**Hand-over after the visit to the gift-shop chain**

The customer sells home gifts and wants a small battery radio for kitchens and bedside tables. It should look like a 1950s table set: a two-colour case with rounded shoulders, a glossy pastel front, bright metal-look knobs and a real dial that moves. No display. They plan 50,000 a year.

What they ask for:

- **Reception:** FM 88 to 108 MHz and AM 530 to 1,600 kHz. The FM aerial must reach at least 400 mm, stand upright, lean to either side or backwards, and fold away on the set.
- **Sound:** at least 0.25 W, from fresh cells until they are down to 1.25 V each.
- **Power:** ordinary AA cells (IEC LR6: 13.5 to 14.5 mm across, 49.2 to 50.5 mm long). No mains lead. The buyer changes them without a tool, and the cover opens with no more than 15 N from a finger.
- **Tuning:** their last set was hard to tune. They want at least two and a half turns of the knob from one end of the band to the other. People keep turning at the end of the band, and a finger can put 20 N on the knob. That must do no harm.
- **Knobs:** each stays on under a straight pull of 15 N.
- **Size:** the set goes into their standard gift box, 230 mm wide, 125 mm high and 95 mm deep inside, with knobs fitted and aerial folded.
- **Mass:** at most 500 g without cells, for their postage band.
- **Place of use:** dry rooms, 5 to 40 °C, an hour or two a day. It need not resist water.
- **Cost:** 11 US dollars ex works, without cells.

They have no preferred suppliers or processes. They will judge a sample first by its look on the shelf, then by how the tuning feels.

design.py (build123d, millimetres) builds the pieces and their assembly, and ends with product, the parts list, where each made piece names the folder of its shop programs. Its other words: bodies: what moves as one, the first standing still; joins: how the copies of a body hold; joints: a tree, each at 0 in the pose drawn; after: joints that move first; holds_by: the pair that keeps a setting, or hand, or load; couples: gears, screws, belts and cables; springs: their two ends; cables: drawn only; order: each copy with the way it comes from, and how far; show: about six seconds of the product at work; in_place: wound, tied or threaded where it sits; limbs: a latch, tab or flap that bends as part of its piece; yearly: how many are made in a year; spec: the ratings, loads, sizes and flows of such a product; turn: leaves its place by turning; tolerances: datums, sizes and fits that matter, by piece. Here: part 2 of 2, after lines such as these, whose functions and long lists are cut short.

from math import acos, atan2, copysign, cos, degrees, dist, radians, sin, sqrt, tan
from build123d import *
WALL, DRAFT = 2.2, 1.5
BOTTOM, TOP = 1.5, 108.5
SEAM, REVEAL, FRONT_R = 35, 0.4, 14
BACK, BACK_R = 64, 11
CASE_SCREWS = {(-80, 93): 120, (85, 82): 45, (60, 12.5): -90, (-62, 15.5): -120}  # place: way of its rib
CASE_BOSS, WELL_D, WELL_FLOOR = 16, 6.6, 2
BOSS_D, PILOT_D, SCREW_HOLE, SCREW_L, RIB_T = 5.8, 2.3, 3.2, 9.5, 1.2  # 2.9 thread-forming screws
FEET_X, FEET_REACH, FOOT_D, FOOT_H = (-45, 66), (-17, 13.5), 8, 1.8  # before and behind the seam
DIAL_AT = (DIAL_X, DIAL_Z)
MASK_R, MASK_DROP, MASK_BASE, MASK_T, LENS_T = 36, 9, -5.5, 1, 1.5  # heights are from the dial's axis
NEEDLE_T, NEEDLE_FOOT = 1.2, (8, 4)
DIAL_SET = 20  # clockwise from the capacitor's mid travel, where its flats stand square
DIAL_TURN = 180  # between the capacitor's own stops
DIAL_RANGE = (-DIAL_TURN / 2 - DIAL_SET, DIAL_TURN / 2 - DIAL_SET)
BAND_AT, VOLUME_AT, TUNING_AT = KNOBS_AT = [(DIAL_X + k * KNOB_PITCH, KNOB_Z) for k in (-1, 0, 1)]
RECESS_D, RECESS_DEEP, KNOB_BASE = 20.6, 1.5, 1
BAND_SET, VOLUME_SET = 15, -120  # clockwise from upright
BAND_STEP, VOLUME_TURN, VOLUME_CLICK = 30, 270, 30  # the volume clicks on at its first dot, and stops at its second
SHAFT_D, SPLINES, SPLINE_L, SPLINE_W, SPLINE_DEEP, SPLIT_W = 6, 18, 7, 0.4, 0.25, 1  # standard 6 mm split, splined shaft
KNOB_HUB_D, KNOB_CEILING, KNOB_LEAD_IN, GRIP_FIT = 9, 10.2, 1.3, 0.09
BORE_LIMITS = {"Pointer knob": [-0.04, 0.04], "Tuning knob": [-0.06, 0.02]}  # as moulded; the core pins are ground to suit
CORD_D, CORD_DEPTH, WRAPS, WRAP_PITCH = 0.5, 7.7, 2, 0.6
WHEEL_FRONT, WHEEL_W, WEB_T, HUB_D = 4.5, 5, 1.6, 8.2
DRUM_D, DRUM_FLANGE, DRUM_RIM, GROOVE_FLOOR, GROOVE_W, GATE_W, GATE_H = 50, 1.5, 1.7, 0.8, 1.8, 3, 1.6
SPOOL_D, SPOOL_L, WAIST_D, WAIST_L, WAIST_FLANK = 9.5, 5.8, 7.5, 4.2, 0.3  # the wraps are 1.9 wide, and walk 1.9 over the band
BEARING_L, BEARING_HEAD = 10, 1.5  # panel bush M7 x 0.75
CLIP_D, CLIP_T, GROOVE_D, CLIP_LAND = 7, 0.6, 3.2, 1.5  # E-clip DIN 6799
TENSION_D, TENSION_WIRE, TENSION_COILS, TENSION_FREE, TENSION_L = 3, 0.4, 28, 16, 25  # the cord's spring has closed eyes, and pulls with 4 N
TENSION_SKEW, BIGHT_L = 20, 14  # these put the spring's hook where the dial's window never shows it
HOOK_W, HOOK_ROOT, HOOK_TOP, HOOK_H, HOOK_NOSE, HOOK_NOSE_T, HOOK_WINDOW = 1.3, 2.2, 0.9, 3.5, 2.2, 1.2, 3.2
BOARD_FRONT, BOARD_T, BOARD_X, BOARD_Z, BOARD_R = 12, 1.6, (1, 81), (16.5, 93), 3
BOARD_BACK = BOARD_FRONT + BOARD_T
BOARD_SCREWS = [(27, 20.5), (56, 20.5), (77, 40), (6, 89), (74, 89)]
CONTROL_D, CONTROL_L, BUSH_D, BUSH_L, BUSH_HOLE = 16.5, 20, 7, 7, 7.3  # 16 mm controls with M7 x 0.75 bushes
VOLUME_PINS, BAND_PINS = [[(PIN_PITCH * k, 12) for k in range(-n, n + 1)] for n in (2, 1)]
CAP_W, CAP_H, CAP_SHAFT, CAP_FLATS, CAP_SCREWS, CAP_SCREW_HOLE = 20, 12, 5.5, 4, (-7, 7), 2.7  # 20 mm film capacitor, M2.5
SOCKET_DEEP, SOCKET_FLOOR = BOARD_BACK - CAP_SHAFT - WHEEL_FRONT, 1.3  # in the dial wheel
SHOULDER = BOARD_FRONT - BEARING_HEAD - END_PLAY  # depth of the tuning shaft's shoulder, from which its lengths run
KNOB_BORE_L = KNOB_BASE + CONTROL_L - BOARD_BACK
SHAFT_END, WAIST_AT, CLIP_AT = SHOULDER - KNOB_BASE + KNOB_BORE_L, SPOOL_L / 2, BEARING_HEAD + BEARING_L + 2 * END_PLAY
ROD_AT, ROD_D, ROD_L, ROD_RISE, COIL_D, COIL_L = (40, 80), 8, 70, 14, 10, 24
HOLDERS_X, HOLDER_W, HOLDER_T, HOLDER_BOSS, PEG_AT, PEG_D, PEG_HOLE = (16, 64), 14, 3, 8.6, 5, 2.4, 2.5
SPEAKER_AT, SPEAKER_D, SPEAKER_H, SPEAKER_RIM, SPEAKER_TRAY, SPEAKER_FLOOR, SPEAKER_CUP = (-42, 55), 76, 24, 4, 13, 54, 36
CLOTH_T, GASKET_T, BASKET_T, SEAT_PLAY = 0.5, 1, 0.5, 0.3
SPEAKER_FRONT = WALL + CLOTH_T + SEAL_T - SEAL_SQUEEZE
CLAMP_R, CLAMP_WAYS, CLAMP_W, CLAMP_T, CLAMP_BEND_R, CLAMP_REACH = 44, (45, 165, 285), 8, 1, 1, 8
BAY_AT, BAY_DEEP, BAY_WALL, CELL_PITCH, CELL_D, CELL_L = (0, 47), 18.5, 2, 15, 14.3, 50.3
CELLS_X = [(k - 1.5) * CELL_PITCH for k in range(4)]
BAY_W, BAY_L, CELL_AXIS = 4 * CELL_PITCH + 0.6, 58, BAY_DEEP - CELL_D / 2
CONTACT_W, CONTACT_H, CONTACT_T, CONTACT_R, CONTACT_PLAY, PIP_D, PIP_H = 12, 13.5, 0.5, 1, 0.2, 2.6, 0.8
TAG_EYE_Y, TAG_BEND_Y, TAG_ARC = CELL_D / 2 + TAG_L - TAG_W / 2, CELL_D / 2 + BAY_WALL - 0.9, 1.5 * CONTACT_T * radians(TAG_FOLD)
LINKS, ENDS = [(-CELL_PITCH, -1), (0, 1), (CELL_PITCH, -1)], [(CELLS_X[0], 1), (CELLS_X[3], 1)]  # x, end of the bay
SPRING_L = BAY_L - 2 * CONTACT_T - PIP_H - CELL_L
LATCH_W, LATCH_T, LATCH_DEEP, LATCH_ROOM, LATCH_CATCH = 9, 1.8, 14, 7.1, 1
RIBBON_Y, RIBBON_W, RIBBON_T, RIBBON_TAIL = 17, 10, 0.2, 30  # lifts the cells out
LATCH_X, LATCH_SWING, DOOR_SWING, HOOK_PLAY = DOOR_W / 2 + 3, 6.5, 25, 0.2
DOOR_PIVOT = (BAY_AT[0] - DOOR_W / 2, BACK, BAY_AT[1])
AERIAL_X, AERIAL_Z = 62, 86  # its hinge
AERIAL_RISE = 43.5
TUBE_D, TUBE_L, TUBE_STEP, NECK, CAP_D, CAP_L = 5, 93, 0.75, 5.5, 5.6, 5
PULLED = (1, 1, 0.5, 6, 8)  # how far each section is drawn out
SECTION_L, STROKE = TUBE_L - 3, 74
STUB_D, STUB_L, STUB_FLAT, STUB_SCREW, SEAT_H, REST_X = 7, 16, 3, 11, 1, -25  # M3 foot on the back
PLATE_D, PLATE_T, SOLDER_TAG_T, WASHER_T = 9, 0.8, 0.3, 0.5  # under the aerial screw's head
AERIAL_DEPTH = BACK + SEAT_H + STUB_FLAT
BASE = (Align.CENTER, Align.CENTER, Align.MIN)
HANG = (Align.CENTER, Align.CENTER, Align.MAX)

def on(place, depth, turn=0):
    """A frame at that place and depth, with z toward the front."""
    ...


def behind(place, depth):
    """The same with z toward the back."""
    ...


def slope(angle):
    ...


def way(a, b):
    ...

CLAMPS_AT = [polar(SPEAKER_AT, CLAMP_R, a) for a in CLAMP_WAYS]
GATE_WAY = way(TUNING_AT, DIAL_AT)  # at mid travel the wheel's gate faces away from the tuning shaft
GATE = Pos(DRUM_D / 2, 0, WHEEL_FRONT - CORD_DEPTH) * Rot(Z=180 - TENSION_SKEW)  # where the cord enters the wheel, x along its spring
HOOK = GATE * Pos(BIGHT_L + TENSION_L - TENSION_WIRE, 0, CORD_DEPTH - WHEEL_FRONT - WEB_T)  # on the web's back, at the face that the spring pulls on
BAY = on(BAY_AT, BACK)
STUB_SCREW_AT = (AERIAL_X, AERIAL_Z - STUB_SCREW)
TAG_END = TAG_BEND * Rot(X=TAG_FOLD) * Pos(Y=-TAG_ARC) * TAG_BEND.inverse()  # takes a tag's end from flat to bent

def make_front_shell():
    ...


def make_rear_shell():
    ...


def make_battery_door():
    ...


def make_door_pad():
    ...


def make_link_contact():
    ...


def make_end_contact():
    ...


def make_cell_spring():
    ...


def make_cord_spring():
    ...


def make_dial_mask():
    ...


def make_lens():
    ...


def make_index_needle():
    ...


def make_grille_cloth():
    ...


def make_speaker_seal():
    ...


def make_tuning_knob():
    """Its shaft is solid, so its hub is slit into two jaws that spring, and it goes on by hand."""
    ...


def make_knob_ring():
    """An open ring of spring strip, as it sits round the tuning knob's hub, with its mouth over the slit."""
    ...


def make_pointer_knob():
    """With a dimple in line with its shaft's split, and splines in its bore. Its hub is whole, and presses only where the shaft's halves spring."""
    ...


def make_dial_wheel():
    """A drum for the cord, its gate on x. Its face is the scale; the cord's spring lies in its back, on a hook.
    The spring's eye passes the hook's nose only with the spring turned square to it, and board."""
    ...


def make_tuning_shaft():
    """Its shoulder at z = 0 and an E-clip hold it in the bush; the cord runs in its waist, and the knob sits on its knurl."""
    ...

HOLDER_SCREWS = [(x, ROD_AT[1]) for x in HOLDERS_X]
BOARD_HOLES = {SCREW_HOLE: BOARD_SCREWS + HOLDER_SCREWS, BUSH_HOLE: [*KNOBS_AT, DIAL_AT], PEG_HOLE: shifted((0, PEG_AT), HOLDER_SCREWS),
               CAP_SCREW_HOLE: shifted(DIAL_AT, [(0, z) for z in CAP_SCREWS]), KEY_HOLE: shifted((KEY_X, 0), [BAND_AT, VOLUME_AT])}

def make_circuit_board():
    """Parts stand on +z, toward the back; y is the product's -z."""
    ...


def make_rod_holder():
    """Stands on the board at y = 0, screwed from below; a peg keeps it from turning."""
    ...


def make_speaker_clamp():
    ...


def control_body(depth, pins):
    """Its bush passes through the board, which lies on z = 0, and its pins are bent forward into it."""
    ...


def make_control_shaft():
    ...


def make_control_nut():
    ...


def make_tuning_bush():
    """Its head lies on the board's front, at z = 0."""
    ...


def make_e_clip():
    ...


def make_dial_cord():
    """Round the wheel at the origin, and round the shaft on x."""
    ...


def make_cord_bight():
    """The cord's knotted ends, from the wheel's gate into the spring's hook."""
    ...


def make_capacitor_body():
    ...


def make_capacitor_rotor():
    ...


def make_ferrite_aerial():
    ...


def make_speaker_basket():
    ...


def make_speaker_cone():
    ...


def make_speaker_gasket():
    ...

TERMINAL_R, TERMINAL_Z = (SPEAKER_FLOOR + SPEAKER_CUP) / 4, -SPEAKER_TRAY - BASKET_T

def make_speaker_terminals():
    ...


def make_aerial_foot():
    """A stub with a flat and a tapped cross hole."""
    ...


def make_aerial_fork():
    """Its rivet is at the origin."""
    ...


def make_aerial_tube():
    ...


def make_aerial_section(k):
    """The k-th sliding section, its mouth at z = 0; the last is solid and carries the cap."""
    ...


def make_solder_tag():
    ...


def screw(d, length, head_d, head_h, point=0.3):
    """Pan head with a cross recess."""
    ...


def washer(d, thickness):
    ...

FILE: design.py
def make_cell_ribbon():
    """Stuck to the bay's floor, it runs under the cells and ends on top of them."""
    side, floor, top = CELLS_X[-1] + CELL_D / 2 + RIBBON_T, BAY_DEEP + RIBBON_T / 2, BAY_DEEP - CELL_D - RIBBON_T / 2
    with BuildPart() as ribbon:
        with BuildSketch(Plane.XZ):
            with BuildLine():
                FilletPolyline((-side, floor), (side, floor), (side, top), (side - RIBBON_TAIL, top), radius=1)
            trace(line_width=RIBBON_T)
        extrude(amount=RIBBON_W / 2, both=True)
    return ribbon.part

def make_cell():
    with BuildPart() as cell:
        Cylinder(CELL_D / 2, CELL_L - 1.2, align=BASE)
        chamfer(cell.edges().filter_by(GeomType.CIRCLE), 0.4)
        Cylinder(2.55, CELL_L, align=BASE)
    return cell.part


def make_foot():
    with BuildPart() as foot:
        Cone(FOOT_D / 2 - 0.65, FOOT_D / 2, FOOT_H, align=HANG)
    return foot.part


def in_bay(x, end, rise=0):
    """A frame on a cell's axis, rise from that end of the bay, with z toward the other end."""
    return BAY * Plane((x, end * (BAY_L / 2 - rise), CELL_AXIS), x_dir=(end, 0, 0), z_dir=(0, -end, 0)).location


MINUS_ENDS = list(zip(CELLS_X, (-1, 1, -1, 1)))
PIVOT = (AERIAL_X, AERIAL_DEPTH, AERIAL_Z)
AERIAL = Location(PIVOT, (0, AERIAL_RISE - 90, 0))
MOUTHS = [AERIAL * Pos(Z=NECK + TUBE_L + k + sum(PULLED[:k])) for k in range(len(PULLED) + 1)]
SPEAKER = on(SPEAKER_AT, SPEAKER_FRONT, 90)
SPINDLE, WHEEL = on(TUNING_AT, SHOULDER), on(DIAL_AT, WHEEL_FRONT, GATE_WAY - DIAL_SET)
ROD_DEPTH = BOARD_BACK + ROD_RISE
TAG = on(STUB_SCREW_AT, BACK - WALL - PLATE_T, -90)

if __name__ == "__main__":
    tapping, m2_5 = screw(2.9, SCREW_L, 5.5, 2.4, 2.3), screw(2.5, 5, 5, 2.1)
    pointer, shaft, nut, holder, clamp = make_pointer_knob(), make_control_shaft(), make_control_nut(), make_rod_holder(), make_speaker_clamp()
    link, end_contact, spring, cell, foot = make_link_contact(), make_end_contact(), make_cell_spring(), make_cell(), make_foot()
    feet = [Location((x, rim + reach, BOTTOM + abs(reach) * slope(DRAFT)), (copysign(DRAFT, reach), 0, 0)) for x in FEET_X for rim, reach in zip((SEAM, SEAM + REVEAL), FEET_REACH)]
    assembly = Compound(children=[
        Location() * make_front_shell(),  # Front shell-1
        Location() * make_rear_shell(),  # Rear shell-1
        on(DIAL_AT, 0) * make_dial_mask(),  # Dial mask-1
        on(DIAL_AT, -MASK_T) * make_lens(),  # Lens-1
        on(DIAL_AT, NEEDLE_T) * make_index_needle(),  # Index needle-1
        behind(SPEAKER_AT, WALL) * make_grille_cloth(),  # Grille cloth-1
        behind(SPEAKER_AT, WALL + CLOTH_T) * make_speaker_seal(),  # Speaker seal-1
        SPEAKER * make_speaker_basket(),  # Speaker basket-1
        SPEAKER * make_speaker_cone(),  # Speaker cone-1
        SPEAKER * make_speaker_gasket(),  # Speaker gasket-1
        SPEAKER * make_speaker_terminals(),  # Speaker terminals-1
        *[on(place, BOARD_FRONT + CLAMP_T, angle) * clamp for place, angle in zip(CLAMPS_AT, CLAMP_WAYS)],  # Speaker clamp
        *[behind(place, BOARD_FRONT + CLAMP_T) * tapping for place in CLAMPS_AT],  # Clamp screw
        behind((0, 0), BOARD_FRONT) * make_circuit_board(),  # Circuit board-1
        *[behind(place, BOARD_BACK) * tapping for place in BOARD_SCREWS],  # Board screw
        on(BAND_AT, BOARD_BACK) * control_body(11, BAND_PINS),  # Band switch body-1
        on(BAND_AT, BOARD_BACK, -BAND_SET) * shaft,  # Band switch shaft-1
        on(BAND_AT, BOARD_FRONT) * nut,  # Band switch nut-1
        on(VOLUME_AT, BOARD_BACK) * control_body(14.5, VOLUME_PINS),  # Volume control body-1
        on(VOLUME_AT, BOARD_BACK, -VOLUME_SET) * shaft,  # Volume control shaft-1
        on(VOLUME_AT, BOARD_FRONT) * nut,  # Volume control nut-1
        on(BAND_AT, KNOB_BASE, -BAND_SET) * pointer,  # Pointer knob-1
        on(VOLUME_AT, KNOB_BASE, -VOLUME_SET) * pointer,  # Pointer knob-2
        on(TUNING_AT, KNOB_BASE) * make_tuning_knob(),  # Tuning knob-1
        on(TUNING_AT, KNOB_BASE) * make_knob_ring(),  # Knob ring-1
        SPINDLE * make_tuning_shaft(),  # Tuning shaft-1
        on(TUNING_AT, BOARD_FRONT) * make_tuning_bush(),  # Tuning bush-1
        behind(TUNING_AT, BOARD_BACK) * nut,  # Tuning bush nut-1
        behind(TUNING_AT, SHOULDER + CLIP_AT) * make_e_clip(),  # E-clip-1
        on(DIAL_AT, CORD_DEPTH, way(DIAL_AT, TUNING_AT)) * make_dial_cord(),  # Dial cord-1
        WHEEL * GATE * make_cord_bight(),  # Cord bight-1
        WHEEL * GATE * Pos(X=BIGHT_L) * Rot(0, 90, 90) * make_cord_spring(),  # Cord spring-1
        WHEEL * make_dial_wheel(),  # Dial wheel-1
        on(DIAL_AT, BOARD_BACK - CAP_SHAFT - SOCKET_FLOOR) * m2_5,  # Wheel screw-1

        on(DIAL_AT, BOARD_BACK) * make_capacitor_body(),  # Tuning capacitor body-1
        on(DIAL_AT, BOARD_BACK, -DIAL_SET) * make_capacitor_rotor(),  # Tuning capacitor rotor-1

        *[on(place, BOARD_FRONT) * m2_5 for place in BOARD_HOLES[CAP_SCREW_HOLE]],  # Capacitor screw
        Location((ROD_AT[0], ROD_DEPTH, ROD_AT[1]), (0, 90, 0)) * make_ferrite_aerial(),  # Ferrite aerial-1
        *[Location((x, BOARD_BACK, ROD_AT[1]), (0, 90, 0)) * holder for x in HOLDERS_X],  # Rod holder
        *[on(place, BOARD_FRONT) * tapping for place in HOLDER_SCREWS],  # Holder screw
        *[in_bay(*place) * link for place in LINKS],  # Link contact
        *[in_bay(*place) * end_contact for place in ENDS],  # End contact
        *[in_bay(*place, CONTACT_T) * spring for place in MINUS_ENDS],  # Cell spring
        *[in_bay(*place, CONTACT_T + SPRING_L) * cell for place in MINUS_ENDS],  # Cell
        BAY * Pos(Y=RIBBON_Y) * make_cell_ribbon(),  # Cell ribbon-1
        BAY * make_battery_door(),  # Battery door-1
        BAY * Pos(Z=WALL) * make_door_pad(),  # Door pad-1
        Pos(PIVOT) * make_aerial_foot(),  # Aerial foot-1
        Pos(PIVOT) * make_aerial_fork(),  # Aerial fork-1
        AERIAL * make_aerial_tube(),  # Aerial tube-1
        MOUTHS[1] * make_aerial_section(1),  # Aerial second section-1
        MOUTHS[2] * make_aerial_section(2),  # Aerial third section-1
        MOUTHS[3] * make_aerial_section(3),  # Aerial fourth section-1
        MOUTHS[4] * make_aerial_section(4),  # Aerial fifth section-1
        MOUTHS[5] * make_aerial_section(5),  # Aerial top section-1
        TAG * Pos(Z=-PLATE_T) * washer(PLATE_D, PLATE_T),  # Large washer-1
        TAG * make_solder_tag(),  # Solder tag-1
        TAG * Pos(Z=SOLDER_TAG_T) * washer(7, WASHER_T),  # Spring washer-1
        TAG * Pos(Z=SOLDER_TAG_T + WASHER_T) * screw(3, 10, 5.6, 2.4),  # Aerial screw-1
        *[behind(place, CASE_BOSS + WELL_FLOOR) * tapping for place in CASE_SCREWS],  # Case screw
        *[place * foot for place in feet],  # Foot
    ])


def made(folder, material, finish, **more):
    return {"folder": folder, "material": material, "finish": finish, **more}


def bought(name, material, finish, grams, **more):
    return {"bought": name, "material": material, "finish": finish, "grams": grams, **more}


def thread(male, d, pitch, start, end):
    return {"male": male, "d": d, "pitch": pitch, "from": start, "to": end}


def copies(name, count):
    return [f"{name}-{k + 1}" for k in range(count)]


def put(*names, side=(0, 1, 0), travel=70):
    return {"put": [n if n[0] == "@" or n[-1].isdigit() else n + "-1" for n in names], "from": side, "travel": travel}


def knob_joint(name, place, **more):
    return {"name": name, "type": "hinge", "on": "frame", "moves": name, "at": [place[0], BOARD_FRONT, place[1]], "axis": [0, 1, 0], **more}


def lead(colour, *points, d=1.2):
    return {"d": d, "finish": colour + " plastic", "through": [["frame", list(place), list(heading)] for place, heading in points]}


def pad(name, k):
    """Where a lead leaves the board."""
    return (LEAD_PADS[name][0] + k * LEAD_PITCH, BOARD_BACK, LEAD_PADS[name][1]), (0, 1, 0)


LEAD_PADS, LEAD_PITCH = {"battery": (42, 44), "speaker": (56.5, 31), "aerial": (27, 29), "rod": (38, 72)}, 4
FRONT, REAR = (0, -1, 0), (0, 1, 0)
RATIO = (DRUM_D + CORD_D) / (WAIST_D + CORD_D)
SECTIONS = ["Aerial tube", "Aerial second section", "Aerial third section", "Aerial fourth section", "Aerial fifth section", "Aerial top section"]
AERIAL_WAY = (-cos(radians(AERIAL_RISE)), 0, sin(radians(AERIAL_RISE)))
AERIAL_UNIT = "telescopic aerial, 6 sections, 125 to 495 mm, friction hinge and swivel, M3"
SPEAKER_UNIT = "small loudspeaker 76 x 24, 8 ohm, 1 W"
VOLUME_UNIT = "rotary potentiometer 16 mm, 50k logarithmic, 270 degrees, splined shaft 20, M7, switch, board pins"
BAND_UNIT = "rotary switch 16 mm, 2 positions, 1 pole, splined shaft 20, M7, board pins"
CAP_UNIT = "AM/FM variable tuning capacitor 20 x 20, gangs of 140, 82 and 2 x 20 pF with trimmers, 180 degrees between its stops"
BEARING_UNIT = "panel bush M7 x 0.75, bore 4, 11.5 long, with nut"
CORD_UNIT = "dial cord 0.5 mm, braided polyester"
BUSH_THREAD, NUT_THREAD = [thread(True, BUSH_D, 0.75, [0, 0, 1], [0, 0, BUSH_L])], [thread(False, BUSH_D, 0.75, [0, 0, 0], [0, 0, 2.4])]
HOOK_BEND = Plane(WHEEL * HOOK * Pos(Z=HOOK_NOSE_T - HOOK_H))
TAG_ENDS = [tuple((in_bay(*place) * TAG_END * Pos(0, TAG_EYE_Y, CONTACT_T / 2)).position) for place in ENDS]

product = {
    "name": "Retro AM/FM radio",
    "yearly": 50000,
    "pieces": {
        "Front shell": made("front_shell", "ABS", "#9bd6c3 plastic"),
        "Rear shell": made("rear_shell", "ABS", "#7a5236 plastic"),
        "Battery door": made("battery_door", "ABS", "#7a5236 plastic"),
        "Door pad": made("door_pad", "foam", "black foam"),
        "Dial mask": made("dial_mask", "ABS", "#3d322a plastic"),
        "Lens": made("lens", "acrylic", "clear"),
        "Index needle": made("index_needle", "ABS", "#e2501a plastic"),
        "Grille cloth": made("grille_cloth", "fabric", "black fabric"),
        "Speaker seal": made("speaker_seal", "foam", "black foam"),
        "Pointer knob": made("pointer_knob", "ABS", "chrome"),
        "Tuning knob": made("tuning_knob", "ABS", "chrome"),
        "Knob ring": made("knob_ring", "stainless steel 304", "stainless steel"),
        "Tuning shaft": made("tuning_shaft", "brass C360", "brass"),
        "Cord spring": made("cord_spring", "stainless steel 304", "stainless steel"),
        "Dial wheel": made("dial_wheel", "acetal (POM)", "#ecd06a plastic"),
        "Circuit board": made("circuit_board", "FR4", "green"),
        "Rod holder": made("rod_holder", "ABS", "white plastic"),
        "Speaker clamp": made("speaker_clamp", "steel DC01", "zinc steel"),
        "Link contact": made("link_contact", "steel DC01", "nickel", set=True),
        "End contact": made("end_contact", "steel DC01", "nickel", set=True),
        "Cell spring": made("cell_spring", "spring steel", "nickel"),
        "Speaker basket": bought(SPEAKER_UNIT, "zinc steel", "zinc steel", 85),
        "Speaker cone": bought(SPEAKER_UNIT, "paper", "black", 1.2, flexible=True),
        "Speaker gasket": bought(SPEAKER_UNIT, "grey board", "grey", 0.8),
        "Speaker terminals": bought(SPEAKER_UNIT, "epoxy board with solder pads", "green", 0.2),
        "Band switch body": bought(BAND_UNIT, "zinc steel", "zinc steel", 7, threads=BUSH_THREAD),
        "Band switch shaft": bought(BAND_UNIT, "aluminium", "aluminium", 1.6),
        "Band switch nut": bought(BAND_UNIT, "brass", "nickel", 0.8, threads=NUT_THREAD),
        "Volume control body": bought(VOLUME_UNIT, "zinc steel", "zinc steel", 9, threads=BUSH_THREAD),
        "Volume control shaft": bought(VOLUME_UNIT, "aluminium", "aluminium", 1.6),
        "Volume control nut": bought(VOLUME_UNIT, "brass", "nickel", 0.8, threads=NUT_THREAD),
        "Tuning capacitor body": bought(CAP_UNIT, "PS", "white plastic", 9, threads=[thread(False, 2.5, 0.45, [0, y, 0], [0, y, -4.5]) for y in CAP_SCREWS]),
        "Tuning capacitor rotor": bought(CAP_UNIT, "brass", "brass", 2, threads=[thread(False, 2.5, 0.45, [0, 0, CAP_SHAFT], [0, 0, CAP_SHAFT - 5])]),
        "Tuning bush": bought(BEARING_UNIT, "zinc", "nickel", 2.5, threads=[thread(True, BUSH_D, 0.75, [0, 0, -1], [0, 0, -BEARING_L])]),  # packed with damping grease
        "Tuning bush nut": bought(BEARING_UNIT, "brass", "nickel", 0.8, threads=NUT_THREAD),
        "Dial cord": bought(CORD_UNIT, "polyester cord", "white", 0.1, flexible=True),
        "Cord bight": bought(CORD_UNIT, "polyester cord", "white", 0.01, flexible=True),
        "Cell ribbon": bought("woven polyester ribbon 10 mm, heat-cut", "fabric", "black fabric", 0.2),
        "Ferrite aerial": bought("ferrite rod aerial 8 x 70 with AM coil", "ferrite", "dark grey", 18),
        "Aerial foot": bought(AERIAL_UNIT, "brass", "chrome", 3, threads=[thread(False, 3, 0.5, [0, -STUB_FLAT, -STUB_SCREW], [0, STUB_FLAT, -STUB_SCREW])]),
        "Aerial fork": bought(AERIAL_UNIT, "brass", "chrome", 1.3),
        **{name: bought(AERIAL_UNIT, "brass", "chrome", grams) for name, grams in zip(SECTIONS, (4, 2.5, 2, 1.5, 1.2, 1.8))},
        "Solder tag": bought("solder tag M3, straight", "brass, tinned", "tinned", 0.1),
        **{name: {"bought": "TAPPING 2.9x9.5"} for name in ("Clamp screw", "Board screw", "Holder screw", "Case screw")},
        **{name: {"bought": "ISO7045 M2.5x5"} for name in ("Wheel screw", "Capacitor screw")},
        "Aerial screw": {"bought": "ISO7045 M3x10"},
        "Large washer": bought("large or penny washer ISO7093 M3, 9 x 0.8, zinc steel", "mild steel", "zinc steel", 0.35),
        "Spring washer": {"bought": "DIN137 M3"},
        "E-clip": {"bought": f"DIN6799 {GROOVE_D}"},
        "Cell": {"bought": "CELL AA"},
        "Foot": {"bought": f"FOOT {FOOT_D}x{FOOT_H}"},
    },
    "bodies": {
        "frame": ["Front shell-1"],
        "band": ["Band switch shaft-1", "Pointer knob-1"],
        "volume": ["Volume control shaft-1", "Pointer knob-2"],
        "tuning": ["Tuning shaft-1", "E-clip-1", "Tuning knob-1", "Knob ring-1"],
        "dial": ["Dial wheel-1", "Tuning capacitor rotor-1", "Wheel screw-1", "Cord spring-1", "Cord bight-1"],
        "fork": ["Aerial fork-1"],
        **{f"aerial {k}": [name + "-1"] for k, name in enumerate(SECTIONS)},
    },
    "joins": [
        *[[name, "Front shell-1", "glue"] for name in ("Dial mask-1", "Grille cloth-1", "Foot-1", "Foot-3")],
        *[[name, "Rear shell-1", "glue"] for name in ("Foot-2", "Foot-4", "Cell ribbon-1")],
        *[[name, "Dial mask-1", "glue"] for name in ("Lens-1", "Index needle-1")],
        ["Door pad-1", "Battery door-1", "glue"],
        ["Battery door-1", "Rear shell-1", "snap"],  # with the latch pressed it swings out on its tongues and comes off
        ["Wheel screw-1", "Tuning capacitor rotor-1", "glue"],  # locking varnish
        ["Aerial screw-1", "Aerial foot-1", "glue"],  # locking varnish
        ["Pointer knob-1", "Band switch shaft-1", "press"],
        ["Pointer knob-2", "Volume control shaft-1", "press"],
        ["Tuning knob-1", "Tuning shaft-1", "press"],
        ["Knob ring-1", "Tuning knob-1", "press"],
        *[[name + " body-1", "Circuit board-1", "solder"] for name in ("Band switch", "Volume control", "Tuning capacitor")],
        *[[name, "Ferrite aerial-1", "glue"] for name in copies("Rod holder", 2)],  # set in wax
        *[[name, "Rear shell-1", "stake"] for name in copies("Link contact", 3) + copies("End contact", 2)],  # by their bent tags
        *[[spring, plate, "solder"] for spring, plate in zip(copies("Cell spring", 4), copies("Link contact", 3) + ["End contact-2"])],
    ],
    "joints": [
        knob_joint("band", BAND_AT, range=[-BAND_STEP, 0], holds_by=["Band switch shaft-1", "Band switch body-1"]),
        knob_joint("volume", VOLUME_AT, range=[-VOLUME_CLICK, VOLUME_TURN - VOLUME_CLICK], holds_by=["Volume control shaft-1", "Volume control body-1"]),
        knob_joint("tuning", TUNING_AT, range=[RATIO * a for a in DIAL_RANGE]),  # beyond it the cord slips
        knob_joint("dial", DIAL_AT, range=DIAL_RANGE, holds_by=["Tuning capacitor rotor-1", "Tuning capacitor body-1"]),
        {"name": "swivel", "type": "hinge", "on": "frame", "moves": "fork", "at": PIVOT, "axis": [0, 0, 1], "after": {"tilt": 90 - AERIAL_RISE},
         "holds_by": ["Aerial fork-1", "Aerial foot-1"]},
        {"name": "tilt", "type": "hinge", "on": "fork", "moves": "aerial 0", "at": PIVOT, "axis": [0, 1, 0], "range": [-AERIAL_RISE, 180 - AERIAL_RISE],
         "holds_by": ["Aerial tube-1", "Aerial fork-1"]},
        *[{"name": f"pull {k + 1}", "type": "slide", "on": f"aerial {k}", "moves": f"aerial {k + 1}", "at": tuple(MOUTHS[k].position), "axis": AERIAL_WAY,
           "range": [-out, STROKE - out], "holds_by": [SECTIONS[k + 1] + "-1", SECTIONS[k] + "-1"]} for k, out in enumerate(PULLED)],
    ],
    "limbs": [{"name": "latch", "of": "Battery door-1", "box": [[LATCH_X, -LATCH_W, -3], [LATCH_X + LATCH_ROOM, LATCH_W, LATCH_DEEP]],
               "at": tuple((BAY * Pos(LATCH_X + LATCH_T, 0, LATCH_DEEP)).position), "axis": [0, 0, 1], "range": [0, LATCH_SWING]}],
    "couples": [{"follows": "dial", "drive": "tuning", "between": ["Dial wheel-1", "Tuning shaft-1"], "belt": "Dial cord-1"}],
    "cables": [  # those to the back are long enough to lay the two shells open
        lead("red", pad("battery", 0), ((30, 35, 26), (-1, 0, -0.3)), ((-14, 36, 34), (-0.5, 0, 1)), (TAG_ENDS[0], (0, 1, 0.6))),
        lead("black", pad("battery", 1), ((46, 38, 24), (-0.4, 0, -1)), ((18, 39, 34), (0, 0, 1)), (TAG_ENDS[1], (0, 1, 0.6))),
        *[lead(colour, pad("speaker", k), ((50 + 2 * k, 31 + 2 * k, 49 + 3 * k), (-1, 0, 0.4)), ((-4, 24 + 2 * k, 52 + 8 * k), (-1, 0, 0)), ((SPEAKER * Pos(8 * k - 4, -TERMINAL_R, TERMINAL_Z - 0.8)).position, FRONT)) for k, colour in enumerate(("yellow", "white"))],
        lead("blue", pad("aerial", 0), ((40, 43, 22), (1, 0.2, 0)), ((76, 42, 38), (0, 0.1, 1)), ((TAG * Pos(10.5, 0, SOLDER_TAG_T)).position, REAR)),
        *[lead("copper", pad("rod", k), ((LEAD_PADS["rod"][0] + k * LEAD_PITCH, ROD_DEPTH - 2, ROD_AT[1] - COIL_D / 2 + 0.4), (0, 1, 1)), d=0.4) for k in (0, 1)],  # the coil's own litz wire
    ],
    "order": [
        put("Front shell"),
        put("Dial mask", side=FRONT), put("Lens", side=FRONT), put("Index needle"), put("Grille cloth"), put("Speaker seal"),
        put("Speaker basket", "Speaker cone", "Speaker gasket", "Speaker terminals"),
        put(*copies("Speaker clamp", 3)), put(*copies("Clamp screw", 3)),
        {"group": "rod", "steps": [put("Ferrite aerial"), put("Rod holder-1", side=(-1, 0, 0)), put("Rod holder-2", side=(1, 0, 0))]},
        {"group": "wheel", "steps": [
            put("Dial wheel"),  # the spring is threaded on the hook's nose upright, and laid down
            {"put": ["Cord spring-1"], "turn": {"at": tuple(HOOK_BEND.origin), "axis": tuple(HOOK_BEND.y_dir), "angle": -90}, "path": [tuple(HOOK_BEND.x_dir * 5), [0, 30, 0]]},
            {"put": ["Cord bight-1"], "in_place": "tied"}]},  # to length, through the gate; the loop hangs outside until it is wound
        {"group": "chassis", "steps": [
            put("Circuit board"),
            put("Tuning capacitor body", "Tuning capacitor rotor"), put(*copies("Capacitor screw", 2), side=FRONT),
            put("Band switch body", "Band switch shaft"), put("Band switch nut", side=FRONT),
            put("Volume control body", "Volume control shaft"), put("Volume control nut", side=FRONT),
            put("@rod"), put(*copies("Holder screw", 2), side=FRONT),
            put("Tuning bush", side=FRONT), put("Tuning bush nut"), put("Tuning shaft", side=FRONT), put("E-clip", side=(-1, 0, 0), travel=6),
            put("@wheel", side=FRONT), put("Wheel screw", side=FRONT), {"put": ["Dial cord-1"], "in_place": "wound"}]},
        put("@chassis"), put(*copies("Board screw", len(BOARD_SCREWS))),
        *[{"group": f"contact {k}", "steps": [put(plate), put(f"Cell spring-{k + 1}", side=(0, 0, -MINUS_ENDS[k][1]))]} for k, plate in enumerate(copies("Link contact", 3) + ["End contact-2"])],
        {"group": "back", "steps": [
            put("Rear shell"), put("End contact-1"), *[put(f"@contact {k}") for k in range(4)],
            put("Cell ribbon"), put("Aerial foot", "Aerial fork", *SECTIONS), *[put(name, side=FRONT) for name in ("Large washer", "Solder tag", "Spring washer", "Aerial screw")]]},
        put("@back"), put(*copies("Case screw", 4)),
        {"group": "grip", "steps": [put("Tuning knob"), put("Knob ring")]},
        put(*copies("Pointer knob", 2), side=FRONT), put("@grip", side=FRONT), put(*copies("Foot", 4), side=(0, 0, -1), travel=10),
        put(*copies("Cell", 4)),
        {"group": "door", "steps": [put("Battery door"), put("Door pad", side=FRONT)]},
        {"put": ["@door"], "turn": {"at": DOOR_PIVOT, "axis": [0, 0, 1], "angle": DOOR_SWING}, "path": [[6, 3, 0], [0, 40, 0]]},
    ],
    "show": [
        {"move": {"volume": 150}, "seconds": 1},
        {"move": {"tilt": 25, "swivel": -45, **{f"pull {k + 1}": 40 for k in range(len(PULLED))}}, "seconds": 1.2},
        {"move": {"tuning": 400}, "seconds": 1.2},
        {"move": {"band": -BAND_STEP}, "seconds": 0.4},
        {"move": {"tuning": -500}, "seconds": 1.8},
        {"move": {"tilt": 0, "swivel": 0, **{f"pull {k + 1}": 0 for k in range(len(PULLED))}}, "seconds": 1},
    ],
    "springs": [
        *[{"copy": f"Cell spring-{k + 1}", **{key: ["frame", tuple(in_bay(*place, CONTACT_T + rise).position)] for key, rise in (("from", 0), ("to", SPRING_L))}} for k, place in enumerate(MINUS_ENDS)],
        {"copy": "Cord spring-1", **{key: ["dial", tuple((WHEEL * GATE * Pos(X=BIGHT_L + x)).position)] for key, x in (("from", 0), ("to", TENSION_L))}},
    ],
    "tolerances": {name: {"features": [{"at": [0, 0, KNOB_BORE_L / 2], "d": SHAFT_D - GRIP_FIT, "size": limits}]} for name, limits in BORE_LIMITS.items()},
    "spec": {"volts": 6, "watts": 1.2, "work": [{"drive": "tuning", "by": "finger", "out": "dial", "travel": DIAL_TURN, "newtons": 20}]},
}
